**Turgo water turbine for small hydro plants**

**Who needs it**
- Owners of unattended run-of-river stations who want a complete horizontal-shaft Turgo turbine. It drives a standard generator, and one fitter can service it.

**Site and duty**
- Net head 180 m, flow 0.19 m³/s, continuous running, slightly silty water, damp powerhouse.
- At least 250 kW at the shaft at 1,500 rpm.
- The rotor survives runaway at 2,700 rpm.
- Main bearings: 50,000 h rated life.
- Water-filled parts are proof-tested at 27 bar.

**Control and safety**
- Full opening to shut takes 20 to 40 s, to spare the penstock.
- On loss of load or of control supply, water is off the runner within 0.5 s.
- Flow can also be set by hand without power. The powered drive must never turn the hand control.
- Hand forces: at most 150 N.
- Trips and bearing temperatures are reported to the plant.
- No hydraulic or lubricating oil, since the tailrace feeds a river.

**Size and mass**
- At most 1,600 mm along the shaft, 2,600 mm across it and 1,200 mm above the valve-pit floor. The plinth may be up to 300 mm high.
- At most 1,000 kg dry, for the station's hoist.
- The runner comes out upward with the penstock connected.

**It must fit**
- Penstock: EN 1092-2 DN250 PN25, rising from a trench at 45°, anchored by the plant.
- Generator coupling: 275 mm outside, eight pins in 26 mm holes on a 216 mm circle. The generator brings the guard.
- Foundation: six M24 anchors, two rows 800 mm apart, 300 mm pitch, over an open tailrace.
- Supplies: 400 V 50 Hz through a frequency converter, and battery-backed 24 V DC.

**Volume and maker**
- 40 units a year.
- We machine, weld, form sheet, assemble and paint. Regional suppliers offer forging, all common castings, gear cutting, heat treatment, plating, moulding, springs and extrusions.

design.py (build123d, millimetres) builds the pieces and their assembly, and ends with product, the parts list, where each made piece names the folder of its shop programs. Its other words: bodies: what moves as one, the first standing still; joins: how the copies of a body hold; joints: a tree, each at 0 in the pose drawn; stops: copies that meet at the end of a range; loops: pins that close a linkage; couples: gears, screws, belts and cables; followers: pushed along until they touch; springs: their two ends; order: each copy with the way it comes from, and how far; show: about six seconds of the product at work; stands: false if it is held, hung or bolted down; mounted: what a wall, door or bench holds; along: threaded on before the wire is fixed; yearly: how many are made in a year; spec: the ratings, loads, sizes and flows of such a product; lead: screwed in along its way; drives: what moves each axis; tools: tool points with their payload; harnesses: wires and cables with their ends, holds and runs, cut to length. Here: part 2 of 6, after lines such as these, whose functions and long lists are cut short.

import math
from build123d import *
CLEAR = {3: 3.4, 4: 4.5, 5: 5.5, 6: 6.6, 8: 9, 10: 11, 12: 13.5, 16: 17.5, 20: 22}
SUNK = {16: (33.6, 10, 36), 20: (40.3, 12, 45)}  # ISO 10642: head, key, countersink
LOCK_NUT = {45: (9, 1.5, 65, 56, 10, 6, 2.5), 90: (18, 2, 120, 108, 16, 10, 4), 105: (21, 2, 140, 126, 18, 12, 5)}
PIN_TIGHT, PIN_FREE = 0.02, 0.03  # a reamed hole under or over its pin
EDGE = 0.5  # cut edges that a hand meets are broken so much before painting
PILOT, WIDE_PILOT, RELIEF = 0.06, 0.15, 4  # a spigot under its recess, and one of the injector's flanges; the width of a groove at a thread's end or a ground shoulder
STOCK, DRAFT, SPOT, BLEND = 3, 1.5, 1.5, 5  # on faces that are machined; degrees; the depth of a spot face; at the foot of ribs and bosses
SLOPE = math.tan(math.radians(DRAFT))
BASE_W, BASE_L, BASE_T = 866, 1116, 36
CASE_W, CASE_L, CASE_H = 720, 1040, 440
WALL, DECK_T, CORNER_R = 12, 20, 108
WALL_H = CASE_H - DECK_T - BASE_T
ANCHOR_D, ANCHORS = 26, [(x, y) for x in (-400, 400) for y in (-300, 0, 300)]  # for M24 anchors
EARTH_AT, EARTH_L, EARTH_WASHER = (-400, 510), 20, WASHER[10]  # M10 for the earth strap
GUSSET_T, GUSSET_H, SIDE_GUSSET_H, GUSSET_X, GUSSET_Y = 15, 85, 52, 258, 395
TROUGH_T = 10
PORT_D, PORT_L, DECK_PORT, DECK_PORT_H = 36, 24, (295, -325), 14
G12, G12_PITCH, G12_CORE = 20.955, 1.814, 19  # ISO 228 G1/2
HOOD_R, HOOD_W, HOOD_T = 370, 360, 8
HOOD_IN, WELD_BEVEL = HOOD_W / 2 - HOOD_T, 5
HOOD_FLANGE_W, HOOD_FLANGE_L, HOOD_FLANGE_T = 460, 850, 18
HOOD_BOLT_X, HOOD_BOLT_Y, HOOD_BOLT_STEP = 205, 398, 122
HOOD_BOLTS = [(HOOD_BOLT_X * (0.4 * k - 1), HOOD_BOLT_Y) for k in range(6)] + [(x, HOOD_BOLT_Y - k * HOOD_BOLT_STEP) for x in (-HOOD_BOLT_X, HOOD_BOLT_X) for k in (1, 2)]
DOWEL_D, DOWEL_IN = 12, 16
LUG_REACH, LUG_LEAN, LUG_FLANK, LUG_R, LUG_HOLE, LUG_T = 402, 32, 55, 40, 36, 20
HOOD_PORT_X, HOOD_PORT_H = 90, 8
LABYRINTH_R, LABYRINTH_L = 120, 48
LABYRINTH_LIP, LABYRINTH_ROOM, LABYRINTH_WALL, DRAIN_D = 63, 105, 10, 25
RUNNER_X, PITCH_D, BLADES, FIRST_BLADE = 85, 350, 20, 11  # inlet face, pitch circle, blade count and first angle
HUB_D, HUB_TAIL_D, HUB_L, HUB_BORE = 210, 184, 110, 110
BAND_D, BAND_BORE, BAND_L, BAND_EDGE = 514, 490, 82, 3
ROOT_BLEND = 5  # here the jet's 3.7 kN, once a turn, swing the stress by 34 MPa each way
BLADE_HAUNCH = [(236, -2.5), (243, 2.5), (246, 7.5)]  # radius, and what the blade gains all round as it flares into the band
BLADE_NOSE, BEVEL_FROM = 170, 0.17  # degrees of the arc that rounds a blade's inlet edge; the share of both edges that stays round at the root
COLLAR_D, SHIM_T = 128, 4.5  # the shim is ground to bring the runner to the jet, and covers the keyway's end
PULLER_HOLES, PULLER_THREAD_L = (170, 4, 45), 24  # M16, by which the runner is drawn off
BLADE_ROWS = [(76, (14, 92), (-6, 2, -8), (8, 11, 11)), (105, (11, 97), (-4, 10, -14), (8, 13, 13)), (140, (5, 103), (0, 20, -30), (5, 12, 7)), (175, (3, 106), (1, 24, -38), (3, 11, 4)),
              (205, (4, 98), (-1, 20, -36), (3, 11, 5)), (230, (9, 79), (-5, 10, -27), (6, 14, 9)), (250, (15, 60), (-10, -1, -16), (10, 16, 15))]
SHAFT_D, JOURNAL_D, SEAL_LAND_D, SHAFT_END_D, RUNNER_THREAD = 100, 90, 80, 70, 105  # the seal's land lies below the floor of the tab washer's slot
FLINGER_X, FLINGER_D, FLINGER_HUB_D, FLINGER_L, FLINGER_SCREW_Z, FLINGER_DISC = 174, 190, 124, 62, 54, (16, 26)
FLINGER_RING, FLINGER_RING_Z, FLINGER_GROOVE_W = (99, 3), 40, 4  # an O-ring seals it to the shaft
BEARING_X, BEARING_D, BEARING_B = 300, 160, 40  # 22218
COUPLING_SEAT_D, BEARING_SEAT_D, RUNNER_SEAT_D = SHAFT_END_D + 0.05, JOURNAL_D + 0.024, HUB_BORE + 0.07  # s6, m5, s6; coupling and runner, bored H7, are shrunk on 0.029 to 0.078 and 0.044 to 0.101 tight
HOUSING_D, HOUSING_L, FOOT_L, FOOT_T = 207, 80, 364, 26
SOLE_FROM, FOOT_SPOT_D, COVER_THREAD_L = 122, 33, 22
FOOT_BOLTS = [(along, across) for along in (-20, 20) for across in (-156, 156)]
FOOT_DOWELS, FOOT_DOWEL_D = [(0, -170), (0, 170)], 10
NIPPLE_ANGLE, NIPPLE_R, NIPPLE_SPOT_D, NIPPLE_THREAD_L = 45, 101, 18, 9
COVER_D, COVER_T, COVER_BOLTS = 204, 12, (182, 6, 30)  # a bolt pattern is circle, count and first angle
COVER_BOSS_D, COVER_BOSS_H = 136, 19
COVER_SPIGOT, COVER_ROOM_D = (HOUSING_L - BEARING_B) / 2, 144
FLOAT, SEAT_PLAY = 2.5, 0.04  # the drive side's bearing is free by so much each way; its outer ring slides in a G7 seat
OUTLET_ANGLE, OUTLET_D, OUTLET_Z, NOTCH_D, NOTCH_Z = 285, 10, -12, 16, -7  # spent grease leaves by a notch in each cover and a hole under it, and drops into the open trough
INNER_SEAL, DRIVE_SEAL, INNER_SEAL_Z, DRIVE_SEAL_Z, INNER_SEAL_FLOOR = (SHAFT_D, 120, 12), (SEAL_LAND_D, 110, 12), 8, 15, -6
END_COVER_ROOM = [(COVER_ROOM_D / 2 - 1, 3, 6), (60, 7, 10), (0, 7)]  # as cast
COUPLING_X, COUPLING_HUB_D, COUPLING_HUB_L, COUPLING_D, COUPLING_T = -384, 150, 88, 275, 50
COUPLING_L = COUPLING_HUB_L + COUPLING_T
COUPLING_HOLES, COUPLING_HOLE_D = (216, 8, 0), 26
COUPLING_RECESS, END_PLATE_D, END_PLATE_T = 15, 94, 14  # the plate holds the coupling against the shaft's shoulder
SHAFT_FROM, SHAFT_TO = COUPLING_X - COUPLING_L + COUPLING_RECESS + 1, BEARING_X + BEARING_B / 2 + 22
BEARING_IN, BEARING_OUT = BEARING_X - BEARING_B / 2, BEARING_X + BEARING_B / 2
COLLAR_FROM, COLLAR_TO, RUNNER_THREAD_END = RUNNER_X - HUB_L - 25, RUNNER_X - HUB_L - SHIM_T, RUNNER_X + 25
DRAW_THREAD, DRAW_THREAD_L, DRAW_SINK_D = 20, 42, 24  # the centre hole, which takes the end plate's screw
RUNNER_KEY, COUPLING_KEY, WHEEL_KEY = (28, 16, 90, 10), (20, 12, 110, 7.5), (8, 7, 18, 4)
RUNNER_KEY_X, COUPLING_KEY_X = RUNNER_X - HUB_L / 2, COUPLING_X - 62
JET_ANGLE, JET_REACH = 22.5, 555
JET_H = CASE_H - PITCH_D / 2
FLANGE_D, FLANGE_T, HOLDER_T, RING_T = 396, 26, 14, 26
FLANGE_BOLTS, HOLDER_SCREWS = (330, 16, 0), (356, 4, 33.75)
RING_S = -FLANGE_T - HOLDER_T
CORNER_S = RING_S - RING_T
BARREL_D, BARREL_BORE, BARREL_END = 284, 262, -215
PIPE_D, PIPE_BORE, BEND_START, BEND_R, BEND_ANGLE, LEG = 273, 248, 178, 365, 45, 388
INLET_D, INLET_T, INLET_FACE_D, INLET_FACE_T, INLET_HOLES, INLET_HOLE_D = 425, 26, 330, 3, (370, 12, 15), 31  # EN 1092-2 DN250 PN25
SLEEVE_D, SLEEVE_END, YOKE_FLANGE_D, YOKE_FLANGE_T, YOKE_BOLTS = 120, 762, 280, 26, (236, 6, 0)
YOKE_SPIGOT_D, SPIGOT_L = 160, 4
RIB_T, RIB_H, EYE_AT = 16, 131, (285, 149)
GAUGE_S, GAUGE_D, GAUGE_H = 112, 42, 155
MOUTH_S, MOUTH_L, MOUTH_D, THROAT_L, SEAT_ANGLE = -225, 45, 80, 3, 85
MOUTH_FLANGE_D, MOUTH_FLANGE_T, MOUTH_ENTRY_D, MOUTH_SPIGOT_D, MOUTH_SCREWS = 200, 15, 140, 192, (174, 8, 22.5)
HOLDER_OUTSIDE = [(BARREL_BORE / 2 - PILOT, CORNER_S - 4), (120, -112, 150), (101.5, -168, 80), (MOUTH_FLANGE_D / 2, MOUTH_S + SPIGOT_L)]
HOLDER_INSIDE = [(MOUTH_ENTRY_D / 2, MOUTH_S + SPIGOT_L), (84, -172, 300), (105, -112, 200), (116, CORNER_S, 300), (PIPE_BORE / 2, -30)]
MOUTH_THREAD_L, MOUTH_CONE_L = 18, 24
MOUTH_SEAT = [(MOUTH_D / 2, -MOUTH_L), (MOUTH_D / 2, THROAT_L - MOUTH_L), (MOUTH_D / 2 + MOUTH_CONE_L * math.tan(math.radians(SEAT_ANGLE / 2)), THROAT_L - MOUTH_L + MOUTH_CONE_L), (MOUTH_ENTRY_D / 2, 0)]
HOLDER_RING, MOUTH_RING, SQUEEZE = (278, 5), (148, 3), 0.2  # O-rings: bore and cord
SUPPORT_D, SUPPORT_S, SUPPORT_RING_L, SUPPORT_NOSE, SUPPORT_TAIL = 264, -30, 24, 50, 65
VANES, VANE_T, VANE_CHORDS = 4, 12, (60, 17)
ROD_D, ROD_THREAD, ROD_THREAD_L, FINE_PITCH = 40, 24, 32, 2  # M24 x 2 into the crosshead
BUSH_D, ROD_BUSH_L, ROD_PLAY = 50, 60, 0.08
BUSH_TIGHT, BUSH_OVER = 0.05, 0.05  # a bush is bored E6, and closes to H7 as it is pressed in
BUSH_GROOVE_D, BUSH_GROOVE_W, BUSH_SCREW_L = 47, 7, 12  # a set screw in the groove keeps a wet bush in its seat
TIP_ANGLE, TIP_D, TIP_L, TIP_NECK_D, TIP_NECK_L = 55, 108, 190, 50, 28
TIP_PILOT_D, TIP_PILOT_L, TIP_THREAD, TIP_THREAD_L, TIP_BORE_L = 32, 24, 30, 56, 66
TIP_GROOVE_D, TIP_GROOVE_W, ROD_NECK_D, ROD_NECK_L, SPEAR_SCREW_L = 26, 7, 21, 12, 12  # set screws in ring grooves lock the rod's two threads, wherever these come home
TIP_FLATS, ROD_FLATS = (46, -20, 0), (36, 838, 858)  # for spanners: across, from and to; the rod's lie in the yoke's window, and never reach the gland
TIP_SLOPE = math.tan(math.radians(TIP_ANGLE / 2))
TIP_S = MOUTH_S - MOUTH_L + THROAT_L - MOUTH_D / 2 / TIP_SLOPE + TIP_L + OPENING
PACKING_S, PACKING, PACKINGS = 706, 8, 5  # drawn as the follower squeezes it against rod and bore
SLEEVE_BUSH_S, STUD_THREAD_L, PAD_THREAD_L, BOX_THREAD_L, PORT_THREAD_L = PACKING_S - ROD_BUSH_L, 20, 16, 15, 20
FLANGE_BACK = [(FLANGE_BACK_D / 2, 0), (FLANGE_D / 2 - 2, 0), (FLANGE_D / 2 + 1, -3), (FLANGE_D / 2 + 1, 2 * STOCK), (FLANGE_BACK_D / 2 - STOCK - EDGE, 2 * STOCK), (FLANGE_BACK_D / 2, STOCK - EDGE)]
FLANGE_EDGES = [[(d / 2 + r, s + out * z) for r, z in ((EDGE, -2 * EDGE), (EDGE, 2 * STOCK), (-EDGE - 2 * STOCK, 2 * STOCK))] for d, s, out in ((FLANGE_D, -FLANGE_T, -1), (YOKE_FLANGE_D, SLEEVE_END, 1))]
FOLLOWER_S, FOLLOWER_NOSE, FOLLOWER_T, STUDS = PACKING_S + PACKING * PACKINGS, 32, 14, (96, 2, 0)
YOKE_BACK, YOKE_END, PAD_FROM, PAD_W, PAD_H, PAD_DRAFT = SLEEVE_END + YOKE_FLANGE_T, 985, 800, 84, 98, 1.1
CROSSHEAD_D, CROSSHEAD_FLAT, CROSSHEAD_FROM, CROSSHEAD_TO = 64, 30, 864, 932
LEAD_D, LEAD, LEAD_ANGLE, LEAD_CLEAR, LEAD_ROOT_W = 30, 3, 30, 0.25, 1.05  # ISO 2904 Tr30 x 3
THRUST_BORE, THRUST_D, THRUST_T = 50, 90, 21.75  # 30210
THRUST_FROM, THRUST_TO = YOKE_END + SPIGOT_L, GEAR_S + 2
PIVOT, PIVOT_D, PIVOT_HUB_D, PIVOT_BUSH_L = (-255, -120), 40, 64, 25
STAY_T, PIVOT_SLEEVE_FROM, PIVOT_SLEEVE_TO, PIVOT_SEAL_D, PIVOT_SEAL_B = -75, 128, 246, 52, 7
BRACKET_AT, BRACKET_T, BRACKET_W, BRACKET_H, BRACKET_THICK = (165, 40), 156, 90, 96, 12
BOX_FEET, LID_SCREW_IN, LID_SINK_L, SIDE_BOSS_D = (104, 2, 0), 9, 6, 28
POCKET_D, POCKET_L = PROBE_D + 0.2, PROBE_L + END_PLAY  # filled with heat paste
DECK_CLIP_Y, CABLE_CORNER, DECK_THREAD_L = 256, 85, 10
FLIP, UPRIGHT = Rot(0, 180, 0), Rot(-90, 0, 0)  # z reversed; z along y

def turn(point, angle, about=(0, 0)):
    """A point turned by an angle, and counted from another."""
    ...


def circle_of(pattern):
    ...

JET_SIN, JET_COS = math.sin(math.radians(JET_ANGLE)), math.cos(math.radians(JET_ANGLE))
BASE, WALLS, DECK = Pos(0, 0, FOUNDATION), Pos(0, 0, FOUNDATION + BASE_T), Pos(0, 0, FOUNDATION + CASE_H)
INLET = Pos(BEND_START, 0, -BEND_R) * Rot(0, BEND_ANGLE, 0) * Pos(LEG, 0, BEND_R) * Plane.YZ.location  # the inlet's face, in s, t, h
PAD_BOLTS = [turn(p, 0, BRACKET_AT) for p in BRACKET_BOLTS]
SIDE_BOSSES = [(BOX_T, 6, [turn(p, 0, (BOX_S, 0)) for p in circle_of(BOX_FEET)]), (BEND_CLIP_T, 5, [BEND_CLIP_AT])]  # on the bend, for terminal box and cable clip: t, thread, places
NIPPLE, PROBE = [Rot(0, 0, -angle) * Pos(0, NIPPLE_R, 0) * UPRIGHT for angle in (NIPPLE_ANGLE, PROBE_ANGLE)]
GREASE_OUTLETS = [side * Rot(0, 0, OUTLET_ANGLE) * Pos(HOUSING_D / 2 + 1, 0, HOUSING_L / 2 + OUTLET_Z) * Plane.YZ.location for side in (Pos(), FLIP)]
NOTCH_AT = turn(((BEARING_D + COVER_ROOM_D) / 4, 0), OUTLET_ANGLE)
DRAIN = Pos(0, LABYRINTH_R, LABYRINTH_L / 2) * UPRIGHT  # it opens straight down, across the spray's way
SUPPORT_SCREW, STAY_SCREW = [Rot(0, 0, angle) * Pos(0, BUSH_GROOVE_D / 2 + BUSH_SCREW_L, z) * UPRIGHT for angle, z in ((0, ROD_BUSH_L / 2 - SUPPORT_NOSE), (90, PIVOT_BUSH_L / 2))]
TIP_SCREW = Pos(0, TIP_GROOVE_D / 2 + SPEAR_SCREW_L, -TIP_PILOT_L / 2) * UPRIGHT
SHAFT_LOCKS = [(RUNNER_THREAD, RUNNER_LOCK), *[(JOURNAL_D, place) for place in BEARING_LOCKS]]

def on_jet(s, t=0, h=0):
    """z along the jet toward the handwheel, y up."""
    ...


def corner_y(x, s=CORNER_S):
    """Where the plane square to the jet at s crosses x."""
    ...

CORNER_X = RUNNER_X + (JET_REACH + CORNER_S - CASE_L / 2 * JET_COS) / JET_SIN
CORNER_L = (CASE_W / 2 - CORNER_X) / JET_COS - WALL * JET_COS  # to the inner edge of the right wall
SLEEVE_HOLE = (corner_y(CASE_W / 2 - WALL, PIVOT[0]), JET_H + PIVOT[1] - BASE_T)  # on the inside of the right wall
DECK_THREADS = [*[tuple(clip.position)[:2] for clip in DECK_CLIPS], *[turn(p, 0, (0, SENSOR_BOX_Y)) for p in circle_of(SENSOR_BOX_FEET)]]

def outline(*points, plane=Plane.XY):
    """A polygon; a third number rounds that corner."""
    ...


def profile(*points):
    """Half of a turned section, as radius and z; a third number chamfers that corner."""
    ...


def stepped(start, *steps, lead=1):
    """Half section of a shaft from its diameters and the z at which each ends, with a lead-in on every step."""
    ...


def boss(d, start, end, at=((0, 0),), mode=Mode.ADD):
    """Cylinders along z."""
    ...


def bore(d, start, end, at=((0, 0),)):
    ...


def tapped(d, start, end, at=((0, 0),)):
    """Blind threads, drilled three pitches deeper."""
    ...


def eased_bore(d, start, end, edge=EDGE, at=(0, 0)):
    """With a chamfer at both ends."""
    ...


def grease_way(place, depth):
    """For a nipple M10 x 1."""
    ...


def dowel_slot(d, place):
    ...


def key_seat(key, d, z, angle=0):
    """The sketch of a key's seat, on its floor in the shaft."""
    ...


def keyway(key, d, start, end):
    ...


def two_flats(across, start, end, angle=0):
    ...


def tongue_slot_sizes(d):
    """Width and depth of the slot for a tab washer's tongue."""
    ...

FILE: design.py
def tongue_slot(d, place):
    """Its sketch, on its floor: from the washer's place out through the thread."""
    width, depth = tongue_slot_sizes(d)
    length = LOCK_NUT[d][4] + 8
    with BuildSketch(Plane(place * Pos(0, d / 2 - depth, length / 2) * UPRIGHT)) as slot:
        SlotCenterToCenter(length, width, rotation=90)
    return slot.sketch


def lead_grooves(root, crest, start, end):
    """The turns of the lead thread's groove, right-handed, between two diameters."""
    over, narrow = crest / 2 + math.copysign(0.3, crest - root), LEAD_ROOT_W / 2
    wide = narrow + abs(over - root / 2) * math.tan(math.radians(LEAD_ANGLE / 2))
    with BuildPart() as groove:
        sweep(profile((root / 2, -narrow), (root / 2, narrow), (over, wide), (over, -wide)), Edge.make_helix(LEAD, LEAD, root / 2), is_frenet=True)
    return [Pos(0, 0, start + k * LEAD) * groove.part for k in range(math.ceil((end - start) / LEAD))]


def groove_sizes(ring):
    """An O-ring's groove in a face: inner and outer radius, depth. The pressure seats the ring on its outer wall."""
    outer = ring[0] / 2 + ring[1]
    return outer - 1.4 * ring[1], outer, (1 - SQUEEZE) * ring[1]


def ring_groove(ring, z):
    """Its section, in a face at z that looks toward -z."""
    inner, outer, depth = groove_sizes(ring)
    return profile((inner, z), (outer, z), (outer, z + depth), (inner, z + depth))


# ---------------------------------------------------------------- lower casing

def make_base_frame():
    x, y, inner = CASE_W / 2 - WALL, CASE_L / 2 - WALL, CORNER_S - WALL
    with BuildPart() as frame:
        with BuildSketch():
            RectangleRounded(BASE_W, BASE_L, 4)
        extrude(amount=BASE_T)
        bore(ANCHOR_D, 0, BASE_T, ANCHORS)
        chamfer(frame.edges().group_by(Axis.Z)[-1], EDGE)
        extrude(outline((-x, -y, 10), (CORNER_X - 3, -y), (x, corner_y(x, inner), 10), (x, y, 10), (-x, y, 10)), BASE_T, mode=Mode.SUBTRACT)  # open to the tailrace
        chamfer(frame.edges().group_by(Axis.Z)[0], EDGE)
        tapped(10, BASE_T, BASE_T - EARTH_L, [EARTH_AT])
    return frame.part


def make_front_wall():
    """Bent back at its right end, to stand square to the jet; its square edge leaves a groove for the weld to the right wall."""
    corner, inside = (CORNER_X, -CASE_L / 2), (CORNER_X - WALL * math.tan(math.radians(JET_ANGLE / 2)), WALL - CASE_L / 2)
    end = [turn((CORNER_L, across), JET_ANGLE, corner) for across in (0, WALL)]
    with BuildPart() as wall:
        extrude(outline((-CASE_W / 2, corner[1]), (*corner, CORNER_R), *end, (*inside, CORNER_R - WALL), (-CASE_W / 2, inside[1])), WALL_H)
        chamfer(wall.edges().filter_by(Axis.Z).group_by(Axis.X)[0].sort_by(Axis.Y)[0], EDGE)
        with Locations(WALLS.inverse() * on_jet(CORNER_S)):
            bore(BARREL_D, -2 * WALL, WALL)
    return wall.part


def make_rear_wall():
    with BuildPart() as wall:
        Box(CASE_W, WALL_H, WALL, align=Align.MIN)
        chamfer(wall.edges().filter_by(Axis.Y).group_by(Axis.Z)[0], EDGE)
    return wall.part


def make_left_wall():
    with BuildPart() as wall:
        Box(CASE_L - 2 * WALL, WALL_H, WALL, align=(Align.CENTER, Align.MIN, Align.MIN))
        bore(2 * (LABYRINTH_R + TROUGH_T), 0, WALL, [(0, CASE_H - BASE_T)])
    return wall.part


def make_right_wall():
    front, rear, x = corner_y(CASE_W / 2), CASE_L / 2 - WALL, CASE_W / 2 - WALL
    with BuildPart() as wall:
        extrude(outline((front, 0), (rear, 0), (rear, WALL_H), (front, WALL_H)), WALL)
        bore(2 * (LABYRINTH_R + TROUGH_T), 0, WALL, [(0, CASE_H - BASE_T)])
        with BuildSketch():  # the mounting ring's barrel passes at a slant
            with Locations(((RUNNER_X - x) * JET_COS / JET_SIN, JET_H - BASE_T)):
                Ellipse(BARREL_D / 2 / JET_SIN, BARREL_D / 2)
        extrude(amount=WALL, mode=Mode.SUBTRACT)
        with Locations(Pos(SLEEVE_HOLE) * Rot(0, JET_ANGLE, 0)):
            bore(PIVOT_HUB_D, -40, 40)  # for the deflector sleeve
    return wall.part


def free_edges(plate, x):
    """The upper edges of a deck or hood flange that lie open: its sides at x, and its end beyond the hood."""
    return [e for e in plate.edges().group_by(Axis.Z)[-1] if abs(e.center().X) > x - EDGE or abs(e.center().Y) > HOOD_R + EDGE]


def deck(side, *end):
    """Half of the casing's top, round the hood's opening."""
    x, near, far = CASE_W / 2, side * (LABYRINTH_R + TROUGH_T), side * (HOOD_R - HOOD_T)
    with BuildPart() as plate:
        extrude(outline((-x, near), (-x, side * CASE_L / 2), *end, (x, near), (HOOD_IN, near), (HOOD_IN, far, 10), (-HOOD_IN, far, 10), (-HOOD_IN, near)), DECK_T)
        chamfer(free_edges(plate, x), EDGE)
        bore(12, 0, DECK_T, [(u, side * v) for u, v in HOOD_BOLTS])
        bore(DOWEL_D - PIN_TIGHT, 0, DECK_T, [(0, side * HOOD_BOLT_Y)])
        bore(16, 0, DECK_T, [(at + u, v) for at in (-BEARING_X, BEARING_X) for u, v in FOOT_BOLTS if v * side > 0])
        bore(FOOT_DOWEL_D - PIN_TIGHT, 0, DECK_T, [(at + u, v) for at in (-BEARING_X, BEARING_X) for u, v in FOOT_DOWELS if v * side > 0])
        if side < 0:
            bore(PORT_D, 0, DECK_T, [DECK_PORT])
        else:
            tapped(5, DECK_T, DECK_T - DECK_THREAD_L, DECK_THREADS)
    return plate.part


def make_front_deck():
    return deck(-1, (CORNER_X, -CASE_L / 2, CORNER_R), (CASE_W / 2, corner_y(CASE_W / 2)))


def make_rear_deck():
    return deck(1, (CASE_W / 2, CASE_L / 2))


def gusset(reach, height):
    with BuildPart() as plate:
        extrude(outline((0, 0), (reach, 0), (reach, 6), (6, height), (0, height)), GUSSET_T / 2, both=True)
    return plate.part


def make_flange_gusset():
    reach = BASE_L / 2 - 2 + corner_y(GUSSET_X - GUSSET_T / 2)
    with BuildPart() as plate:  # low, to pass under the nozzle flange
        extrude(outline((0, 0), (reach, 0), (reach, 6), (reach - 24, 30), (0, 30)), GUSSET_T / 2, both=True)
    return plate.part


def make_end_gusset():
    return gusset((BASE_L - CASE_L) / 2 - 2, GUSSET_H)


def make_side_gusset():
    return gusset((BASE_W - CASE_W) / 2 - 2, SIDE_GUSSET_H)


def make_trough():
    length = CASE_W / 2 - HOOD_IN
    with BuildPart() as trough:
        revolve(profile((LABYRINTH_R, 0), (LABYRINTH_R + TROUGH_T, 0), (LABYRINTH_R + TROUGH_T, length), (LABYRINTH_R, length)), Axis.Z, 180)
        with Locations(DRAIN):
            bore(DRAIN_D, -TROUGH_T, TROUGH_T + 1)
    return trough.part


def make_labyrinth_cap():
    lip, room, near, far = LABYRINTH_LIP, LABYRINTH_ROOM, LABYRINTH_WALL, LABYRINTH_L - LABYRINTH_WALL
    with BuildPart() as half:
        revolve(profile((lip, 0), (LABYRINTH_R, 0), (LABYRINTH_R, LABYRINTH_L, 2), (lip, LABYRINTH_L), (lip, far), (room, far), (room, near), (lip, near)), Axis.Z, 180)
    return half.part


def make_labyrinth_half():
    with BuildPart() as half:
        add(make_labyrinth_cap())
        with Locations(DRAIN):
            bore(DRAIN_D, LABYRINTH_LIP - LABYRINTH_R, 1)
    return half.part


def make_mounting_ring():
    end = BARREL_END - RING_S
    with BuildPart() as ring:
        revolve(profile((BARREL_BORE / 2, 0, 2), (FLANGE_D / 2, 0), (FLANGE_D / 2, -RING_T, 2), (BARREL_D / 2, -RING_T), (BARREL_D / 2, end, 2), (BARREL_BORE / 2, end)), Axis.Z)
        bore(20, 0, -RING_T, circle_of(FLANGE_BOLTS))
    return ring.part


def make_port_boss():
    with BuildPart() as port:
        revolve(profile((G12 / 2, 0), (PORT_D / 2, 0, 1), (PORT_D / 2, -PORT_L, 1), (G12 / 2, -PORT_L)), Axis.Z)
    return port.part


def make_deflector_sleeve():
    length, outer, bush, seal = PIVOT_SLEEVE_TO - PIVOT_SLEEVE_FROM, PIVOT_HUB_D / 2, BUSH_D / 2, PIVOT_SEAL_D / 2
    with BuildPart() as sleeve:
        revolve(profile((seal, 0, 0.5), (outer, 0, 1), (outer, length, 1), (bush, length, 0.5), (bush, PIVOT_SEAL_B + 1), (seal, PIVOT_SEAL_B)), Axis.Z)
    return sleeve.part


def make_deflector_stay():
    wall = CORNER_S - WALL - PIVOT[0]
    with BuildPart() as stay:  # reaches under the barrel from the front wall
        extrude(outline((-38, 38, 36), (-38, -30, 36), (50, -90, 40), (wall, -90), (wall, -18), (38, -18, 10), (38, 38, 36)), PIVOT_BUSH_L)
        bore(BUSH_D, 0, PIVOT_BUSH_L)
        with Locations(STAY_SCREW):
            bore(6, -BUSH_SCREW_L, STOCK)
    return stay.part


# ---------------------------------------------------------------- hood

def make_hood_shell():
    with BuildPart() as shell:
        revolve(profile((HOOD_R - HOOD_T, -HOOD_W / 2), (HOOD_R, -HOOD_W / 2, EDGE), (HOOD_R, HOOD_W / 2, EDGE), (HOOD_R - HOOD_T, HOOD_W / 2)), Axis.Z, 180)
        with Locations(Pos(0, HOOD_R, HOOD_PORT_X) * UPRIGHT):
            bore(PORT_D, -2 * HOOD_T, 1)
    return shell.part


def make_hood_side():
    with BuildPart() as side:
        with BuildSketch():
            Circle(HOOD_R - HOOD_T)
            Circle(LABYRINTH_R, mode=Mode.SUBTRACT)
            Rectangle(2 * HOOD_R, HOOD_R, align=(Align.CENTER, Align.MIN), mode=Mode.INTERSECT)
        extrude(amount=HOOD_T)
        extrude(outline((0, HOOD_T - WELD_BEVEL), (WELD_BEVEL, HOOD_T), (0, HOOD_T), plane=Plane.YZ), HOOD_R, both=True, mode=Mode.SUBTRACT)  # for the seam to the flange, which is faced flush
    return side.part


def hood_flange():
    """Bolted metal to metal on the deck, with sealant."""
    x, y, inner = HOOD_FLANGE_W / 2, HOOD_FLANGE_L / 2, HOOD_W / 2
    with BuildPart() as flange:
        extrude(outline((-x, LABYRINTH_R), (-inner, LABYRINTH_R), (-inner, HOOD_R), (inner, HOOD_R), (inner, LABYRINTH_R), (x, LABYRINTH_R), (x, y, 5), (-x, y, 5)), HOOD_FLANGE_T)
        chamfer(free_edges(flange, x), EDGE)
        bore(CLEAR[12], 0, HOOD_FLANGE_T, HOOD_BOLTS)
    return flange.part


def make_hood_flange():
    with BuildPart() as flange:
        add(hood_flange())
        bore(DOWEL_D + PIN_FREE, 0, HOOD_FLANGE_T, [(0, HOOD_BOLT_Y)])
    return flange.part


def make_rear_hood_flange():
    with BuildPart() as flange:
        add(hood_flange())
        extrude(dowel_slot(DOWEL_D, Pos(0, HOOD_BOLT_Y) * Rot(0, 0, 90)), HOOD_FLANGE_T, mode=Mode.SUBTRACT)
    return flange.part


def make_hood_lug():
    apex = (0, LUG_REACH + LUG_R / math.cos(math.radians(LUG_FLANK)))
    with BuildPart() as lug:
        extrude(outline(turn((-200, 0), LUG_FLANK, apex), (*apex, LUG_R), turn((200, 0), -LUG_FLANK, apex)), LUG_T / 2, both=True)
        bore(2 * HOOD_R, -LUG_T, LUG_T)
        bore(LUG_HOLE, -LUG_T, LUG_T, [(0, LUG_REACH)])
    return lug.part


# ---------------------------------------------------------------- rotor and bearings

def make_main_shaft():
    half = RELIEF / 2
    with BuildPart() as shaft:
        revolve(stepped(SHAFT_FROM, (COUPLING_SEAT_D, COUPLING_X - RELIEF), (SHAFT_END_D - 0.8, COUPLING_X), (SEAL_LAND_D, -SHAFT_TO),
                        (JOURNAL_D, -BEARING_OUT - half), (JOURNAL_D - 3, half - BEARING_OUT), (BEARING_SEAT_D, -BEARING_IN - RELIEF), (JOURNAL_D - 0.8, -BEARING_IN),
                        (SHAFT_D, COLLAR_FROM), (COLLAR_D, COLLAR_TO), (HUB_BORE - 0.8, COLLAR_TO + 3), (RUNNER_SEAT_D, RUNNER_X - half), (RUNNER_THREAD - 3, RUNNER_X + half), (RUNNER_THREAD, RUNNER_THREAD_END),
                        (SHAFT_D, BEARING_IN), (JOURNAL_D - 0.8, BEARING_IN + RELIEF), (BEARING_SEAT_D, BEARING_OUT - half), (JOURNAL_D - 3, BEARING_OUT + half), (JOURNAL_D, SHAFT_TO)), Axis.Z)
        extrude(key_seat(RUNNER_KEY, HUB_BORE, RUNNER_KEY_X), RUNNER_KEY[1], mode=Mode.SUBTRACT)
        extrude(key_seat(COUPLING_KEY, SHAFT_END_D, COUPLING_KEY_X), COUPLING_KEY[1], mode=Mode.SUBTRACT)
        for d, place in SHAFT_LOCKS:
            extrude(tongue_slot(d, place), d / 2, mode=Mode.SUBTRACT)
        tapped(DRAW_THREAD, SHAFT_FROM, SHAFT_FROM + DRAW_THREAD_L)
        with Locations(Pos(0, 0, SHAFT_FROM) * FLIP):
            CounterSinkHole(DRAW_THREAD / 2, DRAW_SINK_D / 2, DRAW_THREAD_L, 60)
    return shaft.part


def make_runner_shim():
    return make_ring(HUB_BORE + 0.4, COLLAR_D, SHIM_T)


def blade_sides(depths, leads, thicknesses, polish):
    """The wetted side, with its stock for polishing, and the back in one row, as lead and z."""
    (front, rear), (inlet, belly, outlet) = depths, leads
    middle = front + 0.42 * (rear - front)
    points = [Vector(inlet, -front), Vector(belly, -middle), Vector(outlet, -rear)]
    ways = [Vector(2.6 * (belly - inlet), front - middle).normalized(), Vector(0, -1), Vector(2.9 * (outlet - belly), middle - rear).normalized()]
    return [Edge.make_spline([p + Vector(-way.Y, way.X) * side * (t / 2 + stock) for p, way, t in zip(points, ways, thicknesses)], tangents=ways[::2]) for side, stock in ((-1, polish), (1, 0))]


def blade_haunch(polish):
    """The flare of a blade into the band, along the line of its last two rows."""
    (r0, *before), (r1, *last) = BLADE_ROWS[-2:]
    with BuildPart() as haunch:
        for radius, gain in BLADE_HAUNCH:
            depths, leads, thicknesses = [[a + (b - a) * (radius - r0) / (r1 - r0) for a, b in zip(*pair)] for pair in zip(before, last)]
            face, back = blade_sides(depths, leads, [t + 2 * gain for t in thicknesses], polish)
            with BuildSketch(Plane.YZ.offset(radius)):
                with BuildLine():
                    add([face, back])
                    for end, way in ((0, -(face % 0)), (1, face % 1)):
                        across = back @ end - face @ end
                        Polyline(face @ end, *[face @ end + across * share + way * 0.45 * across.length for share in (0.3, 0.7)], back @ end)
                make_face()
        loft(ruled=True)
    return haunch.part


def edge_bevel(nose):
    """What is taken off a blade's round edge: 35 degrees on each side, to a land of a quarter of its thickness. It runs out toward the hub."""
    half = [(0.25, 0.8), (1.5, -1), (1.5, 1.5)]
    sections = []
    for k in range(9):
        a, tip, b = [nose.position_at(across, BEVEL_FROM + k / 8 * (0.995 - BEVEL_FROM)) for across in (0, 0.5, 1)]
        radius, lift = (b - a).length / 2, 0.8 * (1 - k / 8) ** 12
        sections.append(outline(*[(side * x * radius, (y + lift) * radius) for side in (1, -1) for x, y in half[::side]], plane=Plane((a + b) / 2, b - a, (b - a).cross(tip - a))))
    with BuildPart() as bevel:
        loft(sections)
    return bevel.part


def runner_blade(polish):
    """A spoon that takes the water in at 36 degrees and lets it out at about 18."""
    with BuildPart() as blade:
        for radius, *row in BLADE_ROWS:
            face, back = blade_sides(*row, polish)
            with BuildSketch(Plane.YZ.offset(radius)):
                with BuildLine():
                    add([face, back])
                    TangentArc(face @ 1, back @ 1, tangent=face % 1)
                    TangentArc(back @ 0, face @ 0, tangent=-(back % 0).rotate(Axis.Z, 90 - BLADE_NOSE / 2))
                make_face()
        loft()
        for nose in blade.faces().filter_by(GeomType.BSPLINE).sort_by(SortBy.AREA)[:2]:
            add(edge_bevel(nose), mode=Mode.SUBTRACT)
        add(blade_haunch(polish))
    return blade.part


def runner_casting(polish=0):
    """Hub, blades and band in one piece, with stock on bore, rim and faces."""
    hole, band, rim, tail, skirt = HUB_BORE / 2 - STOCK, BAND_BORE / 2, BAND_D / 2 + STOCK, -HUB_L - STOCK, -BAND_L - STOCK
    blade = runner_blade(polish)
    blades = Compound([blade.rotate(Axis.Z, FIRST_BLADE + k * 360 / BLADES, transform=True) for k in range(BLADES)])
    with BuildPart() as casting:
        revolve(profile((hole, STOCK), (HUB_D / 2, STOCK), (HUB_TAIL_D / 2, tail), (hole, tail)), Axis.Z)
        revolve(profile((band, STOCK), (rim, STOCK), (rim, skirt), (band, skirt)), Axis.Z)
        add(casting.part.fuse(blades), mode=Mode.REPLACE)
        fillet(casting.faces().filter_by(GeomType.CONE).edges().filter_by(GeomType.BSPLINE), ROOT_BLEND)
    return casting.part


def make_runner():
    hole, band, rim = HUB_BORE / 2, BAND_BORE / 2 - 1, BAND_D / 2
    with BuildPart() as runner:
        add(runner_casting())
        revolve(profile((hole, 0, 1), (rim, 0, BAND_EDGE), (rim, -BAND_L, BAND_EDGE), (band, -BAND_L), (band, -HUB_L), (hole, -HUB_L, 2)), Axis.Z, mode=Mode.INTERSECT)
        keyway(RUNNER_KEY, HUB_BORE, -HUB_L, 0)
        tapped(16, 0, -PULLER_THREAD_L, circle_of(PULLER_HOLES))
    return runner.part


def make_flinger():
    inner, hub = SHAFT_D / 2 + 0.025, FLINGER_HUB_D / 2
    with BuildPart() as flinger:
        revolve(profile((inner, 0, 1), (hub, 0, 1), (hub, FLINGER_DISC[0]), (FLINGER_D / 2, FLINGER_DISC[0], 3), (FLINGER_D / 2, FLINGER_DISC[1], 5), (hub, FLINGER_DISC[1]), (hub, FLINGER_L, 1), (inner, FLINGER_L, 1)), Axis.Z)
        bore(FLINGER_RING[0] + 2 * FLINGER_RING[1], FLINGER_RING_Z - FLINGER_GROOVE_W / 2, FLINGER_RING_Z + FLINGER_GROOVE_W / 2)
        with Locations(Pos(0, 0, FLINGER_SCREW_Z) * UPRIGHT):
            bore(8, 0, hub)
    return flinger.part


def make_coupling_half():
    inner, hub = SHAFT_END_D / 2, COUPLING_HUB_D / 2
    with BuildPart() as half:
        revolve(profile((inner, 0, 1), (hub, 0, 3), (hub, COUPLING_HUB_L, 4), (COUPLING_D / 2, COUPLING_HUB_L, 3), (COUPLING_D / 2, COUPLING_L, 3), (hub, COUPLING_L, EDGE), (hub, COUPLING_L - COUPLING_RECESS), (inner, COUPLING_L - COUPLING_RECESS, 1)), Axis.Z)
        for at in circle_of(COUPLING_HOLES):  # for the generator half's rubber-bushed pins
            eased_bore(COUPLING_HOLE_D, COUPLING_HUB_L, COUPLING_L, at=at)
        keyway(COUPLING_KEY, SHAFT_END_D, 0, COUPLING_L)
    return half.part


def make_end_plate():
    with BuildPart() as plate:
        revolve(profile((0, 0), (END_PLATE_D / 2, 0), (END_PLATE_D / 2, END_PLATE_T, 1), (0, END_PLATE_T)), Axis.Z)
        with Locations((0, 0, END_PLATE_T)):
            CounterSinkHole(CLEAR[DRAW_THREAD] / 2, SUNK[DRAW_THREAD][2] / 2, END_PLATE_T, 90)
    return plate.part


def housing_outline(z):
    """Drafted from its middle; a pad under each foot."""
    lean = abs(z) * SLOPE
    foot = [(SOLE_FROM - 6, 4 + lean, 4), (SOLE_FROM, lean - STOCK - 1, 3), (FOOT_L / 2 - lean, lean - STOCK - 1, 3), (FOOT_L / 2 - lean, FOOT_T + SPOT + 1 - lean, 5)]
    with BuildSketch(Plane.XY.offset(z)) as shape:
        add(outline(*foot, *[(-x, *rest) for x, *rest in foot[::-1]]))
        Circle(HOUSING_D / 2 - lean)
        fillet([v for v in shape.vertices() if v.Y > FOOT_T and abs(v.X) < HOUSING_D / 2], 12)
        fillet([v for v in shape.vertices() if 0 < v.Y < FOOT_T / 2 and abs(v.X) < HOUSING_D / 2], 5)
    return shape.sketch


def housing_casting():
    """Parted across its middle."""
    end = HOUSING_L / 2 + STOCK
    with BuildPart() as casting:
        loft([housing_outline(z) for z in (-end, 0, end)], ruled=True)
    return casting.part


def foot_slot():
    return dowel_slot(FOOT_DOWEL_D, UPRIGHT * Pos(FOOT_DOWELS[1][::-1]))


def make_bearing_housing():
    end, seat = HOUSING_L / 2, (BEARING_D + SEAT_PLAY) / 2
    with BuildPart() as housing:
        add(housing_casting())
        boss(2 * FOOT_L, -end, end, mode=Mode.INTERSECT)
        chamfer(housing.faces().filter_by(Plane.XY).edges(), EDGE)
        with Locations((-FOOT_L / 2, 0), (FOOT_L / 2, 0)):  # soles
            Box(FOOT_L - 2 * SOLE_FROM + 14, 2 * STOCK, HOUSING_L, align=(Align.CENTER, Align.MAX, Align.CENTER), mode=Mode.SUBTRACT)
        revolve(profile((0, -end), (seat + 1.5, -end), (seat, 1.5 - end), (seat, end - 1.5), (seat + 1.5, end), (0, end)), Axis.Z, mode=Mode.SUBTRACT)
        for side in (-1, 1):
            tapped(10, side * end, side * (end - COVER_THREAD_L), circle_of(COVER_BOLTS))
        with Locations(UPRIGHT):
            bore(CLEAR[16], 0, FOOT_T, [(across, along) for along, across in FOOT_BOLTS])
            bore(FOOT_SPOT_D, FOOT_T, 2 * FOOT_T, [(across, along) for along, across in FOOT_BOLTS])
            bore(FOOT_DOWEL_D + PIN_FREE, 0, 2 * FOOT_T, [FOOT_DOWELS[0][::-1]])
        extrude(foot_slot(), 2 * FOOT_T, mode=Mode.SUBTRACT)
        with Locations(*GREASE_OUTLETS):
            bore(OUTLET_D, -HOUSING_D / 2, 0)
        grease_way(NIPPLE, NIPPLE_R)  # to the bearing's groove
        with Locations(PROBE):  # the thermometer's pocket, M10 x 1
            bore(NIPPLE_SPOT_D, 0, 10)
            bore(10, -NIPPLE_THREAD_L, 0)
            bore(9, -NIPPLE_THREAD_L - 3, 0)
            bore(POCKET_D, -POCKET_L, 0)
    return housing.part


def bearing_cover(spigot, middle, *room):
    """A spigot below z = 0 that bears on the outer ring, a flange above; middle runs from the outside in, room on from the spigot."""
    pilot = (BEARING_D - PILOT) / 2
    with BuildPart() as cover:
        revolve(profile((0, -spigot), (pilot, -spigot, 1), (pilot, 0), (COVER_D / 2, 0, 0.5), (COVER_D / 2, COVER_T, 1.5), *middle), Axis.Z)
        revolve(outline((0, -spigot), (COVER_ROOM_D / 2, -spigot), *room, plane=Plane.XZ), Axis.Z, mode=Mode.SUBTRACT)
        bore(CLEAR[10], 0, COVER_T, circle_of(COVER_BOLTS))
        bore(NOTCH_D, -spigot, NOTCH_Z, [NOTCH_AT])
    return cover.part


def seal_room(seal, z, floor):
    """The section of a lip seal's seat, which ends at z, with its lead-in and the shaft's hole."""
    hole, seat = seal[0] / 2 + 1, seal[1] / 2
    return [(COVER_ROOM_D / 2, floor), (seat + 0.6, floor), (seat, floor + 1), (seat, z), (hole, z), (hole, COVER_BOSS_H), (0, COVER_BOSS_H)]


COVER_BOSS = [(COVER_BOSS_D / 2, COVER_T), (COVER_BOSS_D / 2 - 2, COVER_BOSS_H, EDGE), (0, COVER_BOSS_H)]


def make_inner_cover():
    return bearing_cover(COVER_SPIGOT, [(0, COVER_T)], *seal_room(INNER_SEAL, INNER_SEAL_Z, INNER_SEAL_FLOOR))


def make_float_cover():
    """The drive side's inner cover. Its short spigot and the drive cover's let the bearing float."""
    return bearing_cover(COVER_SPIGOT - FLOAT, [(0, COVER_T)], *seal_room(INNER_SEAL, INNER_SEAL_Z, INNER_SEAL_FLOOR))


def make_drive_cover():
    return bearing_cover(COVER_SPIGOT - FLOAT, COVER_BOSS, *seal_room(DRIVE_SEAL, DRIVE_SEAL_Z, 2))

def make_end_cover():
    return bearing_cover(COVER_SPIGOT, COVER_BOSS, *END_COVER_ROOM)


# ---------------------------------------------------------------- injector

def waterway(d, past=0):
    """The bend's run at one diameter, from the nozzle flange to the inlet."""
    with BuildPart() as run:
        with BuildSketch(Plane((BEND_START, 0, 0), (0, 0, -1), (1, 0, 0))) as disc:
            Circle(d / 2)
        extrude(disc.sketch, -BEND_START - FLANGE_T - past)
        revolve(disc.sketch, Axis((BEND_START, 0, -BEND_R), (0, 1, 0)), BEND_ANGLE)
        with Locations(INLET):
            boss(d, -LEG, past)
    return run.part


def bend_casting():
    """x is s, y is t, z is h."""
    pipe, back, neck, stock = PIPE_D / 2, SLEEVE_END - YOKE_FLANGE_T, -INLET_T - INLET_FACE_T, STOCK + 1
    face, end = -FLANGE_T - stock, SLEEVE_END + SPIGOT_L + stock
    with BuildPart() as casting:
        add(waterway(PIPE_D))
        revolve(outline((face, 0), (face, FLANGE_D / 2), (STOCK, FLANGE_D / 2), (STOCK, pipe + 3, 5), (30, pipe - 1), (30, 0)), Axis.X)  # nozzle flange
        revolve(INLET * outline((0, stock), (INLET_FACE_D / 2 - stock, stock), (INLET_FACE_D / 2 + INLET_FACE_T, -INLET_FACE_T), (INLET_D / 2, -INLET_FACE_T, 2), (INLET_D / 2, neck, 3), (pipe + 5, neck, 8),
                                (pipe - 1, neck - 36), (0, neck - 36), plane=Plane.XZ), INLET.z_axis)
        revolve(outline((EYE_AT[0], 0), (EYE_AT[0], SLEEVE_D / 2), (back, SLEEVE_D / 2, 12), (back, YOKE_FLANGE_D / 2, 3), (SLEEVE_END + stock, YOKE_FLANGE_D / 2), (SLEEVE_END + stock, YOKE_SPIGOT_D / 2 + stock),
                        (end, YOKE_SPIGOT_D / 2 + stock), (end, 0)), Axis.X)  # rod sleeve and its flange
        fillet(casting.edges().filter_by(GeomType.BSPLINE), 20)
        s, h = EYE_AT
        extrude(outline((s - 78, h - 42), (s - 14, h + 74, LUG_R), (s + 57, RIB_H, 30), (back + 5, RIB_H), (back + 5, 0), (s - 78, 0), plane=Plane.XZ), RIB_T / 2, both=True)  # upper rib and lifting eye
        fillet(casting.edges(Select.NEW), BLEND)
        extrude(outline((back + 5, 0), (back + 5, 8 - RIB_H), (back - 80, -RIB_H - 55), (BEND_START + 40, 0), plane=Plane.XZ), RIB_T / 2, both=True)
        fillet(casting.edges(Select.NEW), BLEND)
        boss(GAUGE_D, 0, GAUGE_H + stock, [(GAUGE_S, 0)])
        fillet(casting.edges(Select.NEW), BLEND)
        with BuildSketch(Plane.XZ.offset(-BRACKET_T - stock)):  # pad for the trip bracket
            with Locations(BRACKET_AT):
                RectangleRounded(BRACKET_W, BRACKET_H, 8)
        extrude(amount=BRACKET_T / 2)
        fillet(casting.edges(Select.NEW), BLEND)
        with Locations(Plane.XZ):
            for t, _, places in SIDE_BOSSES:
                boss(SIDE_BOSS_D, -t - stock, 0, places)
                fillet(casting.edges(Select.NEW), BLEND)
            bore(LUG_HOLE, -RIB_T, RIB_T, [EYE_AT])
        add(waterway(PIPE_BORE, stock), mode=Mode.SUBTRACT)
        revolve(INLET * profile((0, stock), (PIPE_BORE / 2 + stock + 1, stock), (PIPE_BORE / 2 - 1, -2), (0, -2)), INLET.z_axis, mode=Mode.SUBTRACT)  # the inlet's mouth is cast flared
        revolve(outline((EYE_AT[0], 0), (EYE_AT[0], SLEEVE_D / 2 - 15), (SLEEVE_BUSH_S - 16, SLEEVE_D / 2 - 15, 12), (SLEEVE_BUSH_S - 16, ROD_D / 2 - 2), (end, ROD_D / 2 - 2), (end, 0)), Axis.X, mode=Mode.SUBTRACT)
    return casting.part


def make_inlet_bend():
    end, spigot, box = SLEEVE_END + SPIGOT_L, (YOKE_SPIGOT_D - WIDE_PILOT) / 2, ROD_D / 2 + PACKING
    with BuildPart() as bend:
        add(bend_casting())
        revolve(outline((SLEEVE_END, spigot), (end, spigot), (end, box + 1), (end - 1, box), (PACKING_S, box), (PACKING_S, BUSH_D / 2), (SLEEVE_BUSH_S, BUSH_D / 2), (SLEEVE_BUSH_S, ROD_D / 2 + 2), (SLEEVE_BUSH_S - 20, ROD_D / 2 + 2),
                        (SLEEVE_BUSH_S - 20, 0), (end + 10, 0), (end + 10, YOKE_FLANGE_D / 2 + 1), (SLEEVE_END, YOKE_FLANGE_D / 2 + 1)), Axis.X, mode=Mode.SUBTRACT)  # spigot, stuffing box and the bush's seat
        with Locations(Plane.YZ):
            tapped(12, end, end - STUD_THREAD_L, circle_of(STUDS))
            bore(12, SLEEVE_END - YOKE_FLANGE_T, SLEEVE_END, circle_of(YOKE_BOLTS))
            bore(FLANGE_D + 2, -FLANGE_T - 10, -FLANGE_T)
            bore(SUPPORT_D, -FLANGE_T, SUPPORT_S + SUPPORT_RING_L)
            bore(CLEAR[20], -FLANGE_T, 0, circle_of(FLANGE_BOLTS))
            bore(16, -FLANGE_T, 0, circle_of(HOLDER_SCREWS))
        for corners in (FLANGE_BACK, *FLANGE_EDGES):
            revolve(outline(*[(s, r) for r, s in corners]), Axis.X, mode=Mode.SUBTRACT)
        revolve(Plane.YZ * ring_groove(HOLDER_RING, -FLANGE_T), Axis.X, mode=Mode.SUBTRACT)
        with Locations(INLET):
            bore(INLET_D, 0, 10)
            with Locations(*[Pos(x, y, -INLET_FACE_T) * side for x, y in circle_of(INLET_HOLES) for side in (Pos(), Pos(0, 0, -INLET_T) * FLIP)]):
                CounterSinkHole(INLET_HOLE_D / 2, INLET_HOLE_D / 2 + EDGE, INLET_T, 90)
        with Locations((GAUGE_S, 0)):
            bore(GAUGE_D + 2, GAUGE_H, GAUGE_H + 10)
            bore(G12, GAUGE_H - PORT_THREAD_L, GAUGE_H)
            bore(G12_CORE, 0, GAUGE_H)
        with Locations(Plane.XZ):
            bore(2 * BRACKET_W, -BRACKET_T - 10, -BRACKET_T, [BRACKET_AT])
            tapped(10, -BRACKET_T, PAD_THREAD_L - BRACKET_T, PAD_BOLTS)
            for t, d, places in SIDE_BOSSES:
                bore(SIDE_BOSS_D + 2, -t - 10, -t, places)
                tapped(d, -t, BOX_THREAD_L - t, places)
    return bend.part


def make_nozzle_holder():
    """z is s."""
    spigot, nose = HOLDER_OUTSIDE[0][0], (MOUTH_SPIGOT_D - PILOT) / 2
    with BuildPart() as holder:
        revolve(outline((SUPPORT_D / 2, SUPPORT_S), (SUPPORT_D / 2, -FLANGE_T), (FLANGE_D / 2, -FLANGE_T), (FLANGE_D / 2, RING_S), (spigot, RING_S), *HOLDER_OUTSIDE,
                        (nose, MOUTH_S + SPIGOT_L), (nose, MOUTH_S + 0.5), (nose - 0.5, MOUTH_S), (MOUTH_ENTRY_D / 2, MOUTH_S), *HOLDER_INSIDE, plane=Plane.XZ), Axis.Z)
        revolve(ring_groove(MOUTH_RING, MOUTH_S), Axis.Z, mode=Mode.SUBTRACT)
        bore(CLEAR[20], RING_S, -FLANGE_T, circle_of(FLANGE_BOLTS))
        with Locations(*[Pos(x, y, RING_S) * FLIP for x, y in circle_of(HOLDER_SCREWS)]):
            CounterSinkHole(CLEAR[16] / 2, SUNK[16][2] / 2, HOLDER_T, 90)
        tapped(10, MOUTH_S, MOUTH_S + MOUTH_THREAD_L, circle_of(MOUTH_SCREWS))
    return holder.part


def make_nozzle_mouth():
    rim = SPIGOT_L - 0.5
    with BuildPart() as mouth:
        revolve(profile((MOUTH_SPIGOT_D / 2, 0), (MOUTH_SPIGOT_D / 2, rim, 0.5), (MOUTH_FLANGE_D / 2, rim, 0.5), (MOUTH_FLANGE_D / 2, -MOUTH_FLANGE_T, 2), (70, -MOUTH_FLANGE_T), (64, -30), (50, -MOUTH_L), *MOUTH_SEAT), Axis.Z)
        bore(CLEAR[10], -MOUTH_FLANGE_T, 0, circle_of(MOUTH_SCREWS))
    return mouth.part


def support_casting():
    """Ring, hub and streamlined vanes, all thickest at the parting."""
    inner, outer, middle, end = PIPE_BORE / 2, SUPPORT_D / 2 + STOCK, SUPPORT_RING_L / 2, SUPPORT_RING_L + STOCK
    with BuildPart() as casting:
        revolve(outline((inner + 0.5, -STOCK), (outer, -STOCK), (outer + 0.5, middle), (outer, end), (inner + 0.5, end), (inner, middle, 30), plane=Plane.XZ), Axis.Z)
        revolve(outline((0, -SUPPORT_NOSE - STOCK), (31, -SUPPORT_NOSE - STOCK), (35, -30, 60), (36, middle, 40), (35, 48, 15), (26, SUPPORT_TAIL + STOCK), (0, SUPPORT_TAIL + STOCK), plane=Plane.XZ), Axis.Z)
        for k in range(VANES):
            for radius, chord in zip((BUSH_D / 2 - 1, inner + 3), VANE_CHORDS):
                with BuildSketch(Plane(Rot(0, 0, 45 + 360 * k / VANES) * Pos(radius, 0, middle) * Plane.YZ.location)):
                    Ellipse(VANE_T / 2, chord / 2)
            loft()
            fillet(casting.edges(Select.NEW), 2.5)
    return casting.part


def support_turned():
    """What the lathe leaves standing: the ring's faces and rim, the hub's ends and bore."""
    outer, nose, clear = (SUPPORT_D - WIDE_PILOT) / 2, -SUPPORT_NOSE, PIPE_BORE / 2 - 4
    with BuildPart() as body:
        revolve(profile((BUSH_D / 2, nose, 0.5), (clear, nose), (clear, 0), (outer, 0, 0.5), (outer, SUPPORT_RING_L, 1), (clear, SUPPORT_RING_L), (clear, SUPPORT_TAIL), (ROD_D / 2 + 1, SUPPORT_TAIL),
                        (ROD_D / 2 + 1, nose + ROD_BUSH_L), (BUSH_D / 2, nose + ROD_BUSH_L)), Axis.Z)
    return body.part


def make_rod_support():
    """Its ring is trapped between bend and holder, and centres the one on the other."""
    with BuildPart() as support:
        add(support_casting())
        add(support_turned(), mode=Mode.INTERSECT)
        with Locations(SUPPORT_SCREW):
            bore(6, -BUSH_SCREW_L, STOCK)
    return support.part


def bush(d, length):
    inner, outer, (near, far) = (d + BUSH_OVER) / 2, (BUSH_D + BUSH_TIGHT) / 2, [(length + side * BUSH_GROOVE_W) / 2 for side in (-1, 1)]
    with BuildPart() as sleeve:
        revolve(profile((inner, 0, 0.5), (outer, 0, 1), (outer, near), (BUSH_GROOVE_D / 2, near), (BUSH_GROOVE_D / 2, far), (outer, far), (outer, length, 1), (inner, length, 0.5)), Axis.Z)
    return sleeve.part


def make_rod_bush():
    return bush(ROD_D, ROD_BUSH_L)


def make_deflector_bush():
    """Of acetal, which runs in water without grease."""
    return bush(PIVOT_D, PIVOT_BUSH_L)


def tip_turned():
    """A pilot centres it on the rod, a thread draws it on, a set screw locks it."""
    neck, bulb, core = TIP_NECK_D / 2, TIP_D / 2, (TIP_THREAD - FINE_PITCH) / 2
    with BuildPart() as tip:
        revolve(outline((0, 0), (neck - 3, 0), (neck, -3), (neck, -TIP_NECK_L, 12), (bulb, -2 * TIP_NECK_L, 25), (bulb, bulb / TIP_SLOPE - TIP_L, 40), (2 * TIP_SLOPE, 2 - TIP_L), (0, 2 - TIP_L), plane=Plane.XZ), Axis.Z)
        revolve(profile((0, 0), (TIP_PILOT_D / 2 + 1, 0), (TIP_PILOT_D / 2, -1), (TIP_PILOT_D / 2, -TIP_PILOT_L - 2), (0, -TIP_PILOT_L - 2)), Axis.Z, mode=Mode.SUBTRACT)
        bore(TIP_THREAD, 0, -TIP_THREAD_L - 4)
        revolve(outline((0, 0), (core, 0), (core, -TIP_BORE_L, 1), (0, -TIP_BORE_L), plane=Plane.XZ), Axis.Z, mode=Mode.SUBTRACT)
    return tip.part


def make_spear_tip():
    with BuildPart() as tip:
        add(tip_turned())
        two_flats(*TIP_FLATS)
        with Locations(TIP_SCREW):
            bore(6, -SPEAR_SCREW_L, 1)
    return tip.part


def rod_turned():
    """z is s."""
    pilot, (near, far) = TIP_PILOT_D - PILOT, [TIP_S - (TIP_PILOT_L + side * TIP_GROOVE_W) / 2 for side in (1, -1)]
    with BuildPart() as rod:
        revolve(stepped(TIP_S - TIP_THREAD_L, (TIP_THREAD, TIP_S - TIP_PILOT_L - RELIEF), (TIP_THREAD - 3, TIP_S - TIP_PILOT_L), (pilot, near), (TIP_GROOVE_D, far), (pilot, TIP_S), (ROD_D - ROD_PLAY, CROSSHEAD_FROM),
                        (ROD_NECK_D, CROSSHEAD_FROM + ROD_NECK_L), (ROD_THREAD, CROSSHEAD_FROM + ROD_THREAD_L)), Axis.Z)
    return rod.part


def make_spear_rod():
    with BuildPart() as rod:
        add(rod_turned())
        two_flats(*ROD_FLATS, 90)
    return rod.part


def follower_flange(top):
    """The oval flange as cast, drafted down from its parting at top."""
    with BuildPart() as flange:
        with BuildSketch(Plane.XY.offset(top)) as oval:
            Circle(38)
            SlotCenterToCenter(STUDS[0], 32)
            fillet([v for v in oval.vertices() if abs(v.X) < 40], 15)
        extrude(amount=FOLLOWER_NOSE - top, taper=DRAFT)
    return flange.part


def make_gland_follower():
    top = FOLLOWER_NOSE + FOLLOWER_T
    with BuildPart() as follower:
        add(follower_flange(top))
        revolve(stepped(0, (ROD_D + 2 * PACKING - 0.2, FOLLOWER_NOSE + 1)), Axis.Z)
        revolve(profile((0, 0), (ROD_D / 2 + 0.25, 0), (ROD_D / 2 + 0.25, top - 1), (ROD_D / 2 + 1.25, top), (0, top)), Axis.Z, mode=Mode.SUBTRACT)
        bore(CLEAR[12], FOLLOWER_NOSE, top, circle_of(STUDS))
    return follower.part


# ---------------------------------------------------------------- spear actuator

def yoke_outside():
    """z is s. Parted in the flange; the pad for the switches narrows with its draft."""
    rim, back, end, spigot = YOKE_FLANGE_D / 2 + STOCK, YOKE_BACK + SPOT, YOKE_END + STOCK, THRUST_D / 2 + STOCK
    with BuildPart() as body:
        revolve(outline((0, SLEEVE_END - STOCK), (rim, SLEEVE_END - STOCK), (rim + 0.5, YOKE_BACK - YOKE_FLANGE_T / 2), (rim, back), (102, back, 2.2), (101, PAD_FROM - 2, 3), (0, PAD_FROM - 2), plane=Plane.XZ), Axis.Z)
        for z, radius in ((YOKE_BACK, 95), (end, 68)):
            lean = (end - z) * math.tan(math.radians(PAD_DRAFT))
            with BuildSketch(Plane.XY.offset(z)) as section:
                Circle(radius)
                Rectangle(PAD_W + 2 * lean, PAD_H + STOCK + lean, align=(Align.CENTER, Align.MIN))
                fillet([v for v in section.vertices() if 1 < v.Y < PAD_H], 15)
                fillet(section.vertices().group_by(Axis.Y)[-1], STOCK - 0.5)
        loft(ruled=True)
        fillet(body.edges(Select.NEW), 2)
        revolve(outline((0, end - 1), (spigot + 9, end - 1), (spigot + 9, end), (spigot + 4, end, 3), (spigot, THRUST_FROM + STOCK), (0, THRUST_FROM + STOCK), plane=Plane.XZ), Axis.Z)
    return body.part
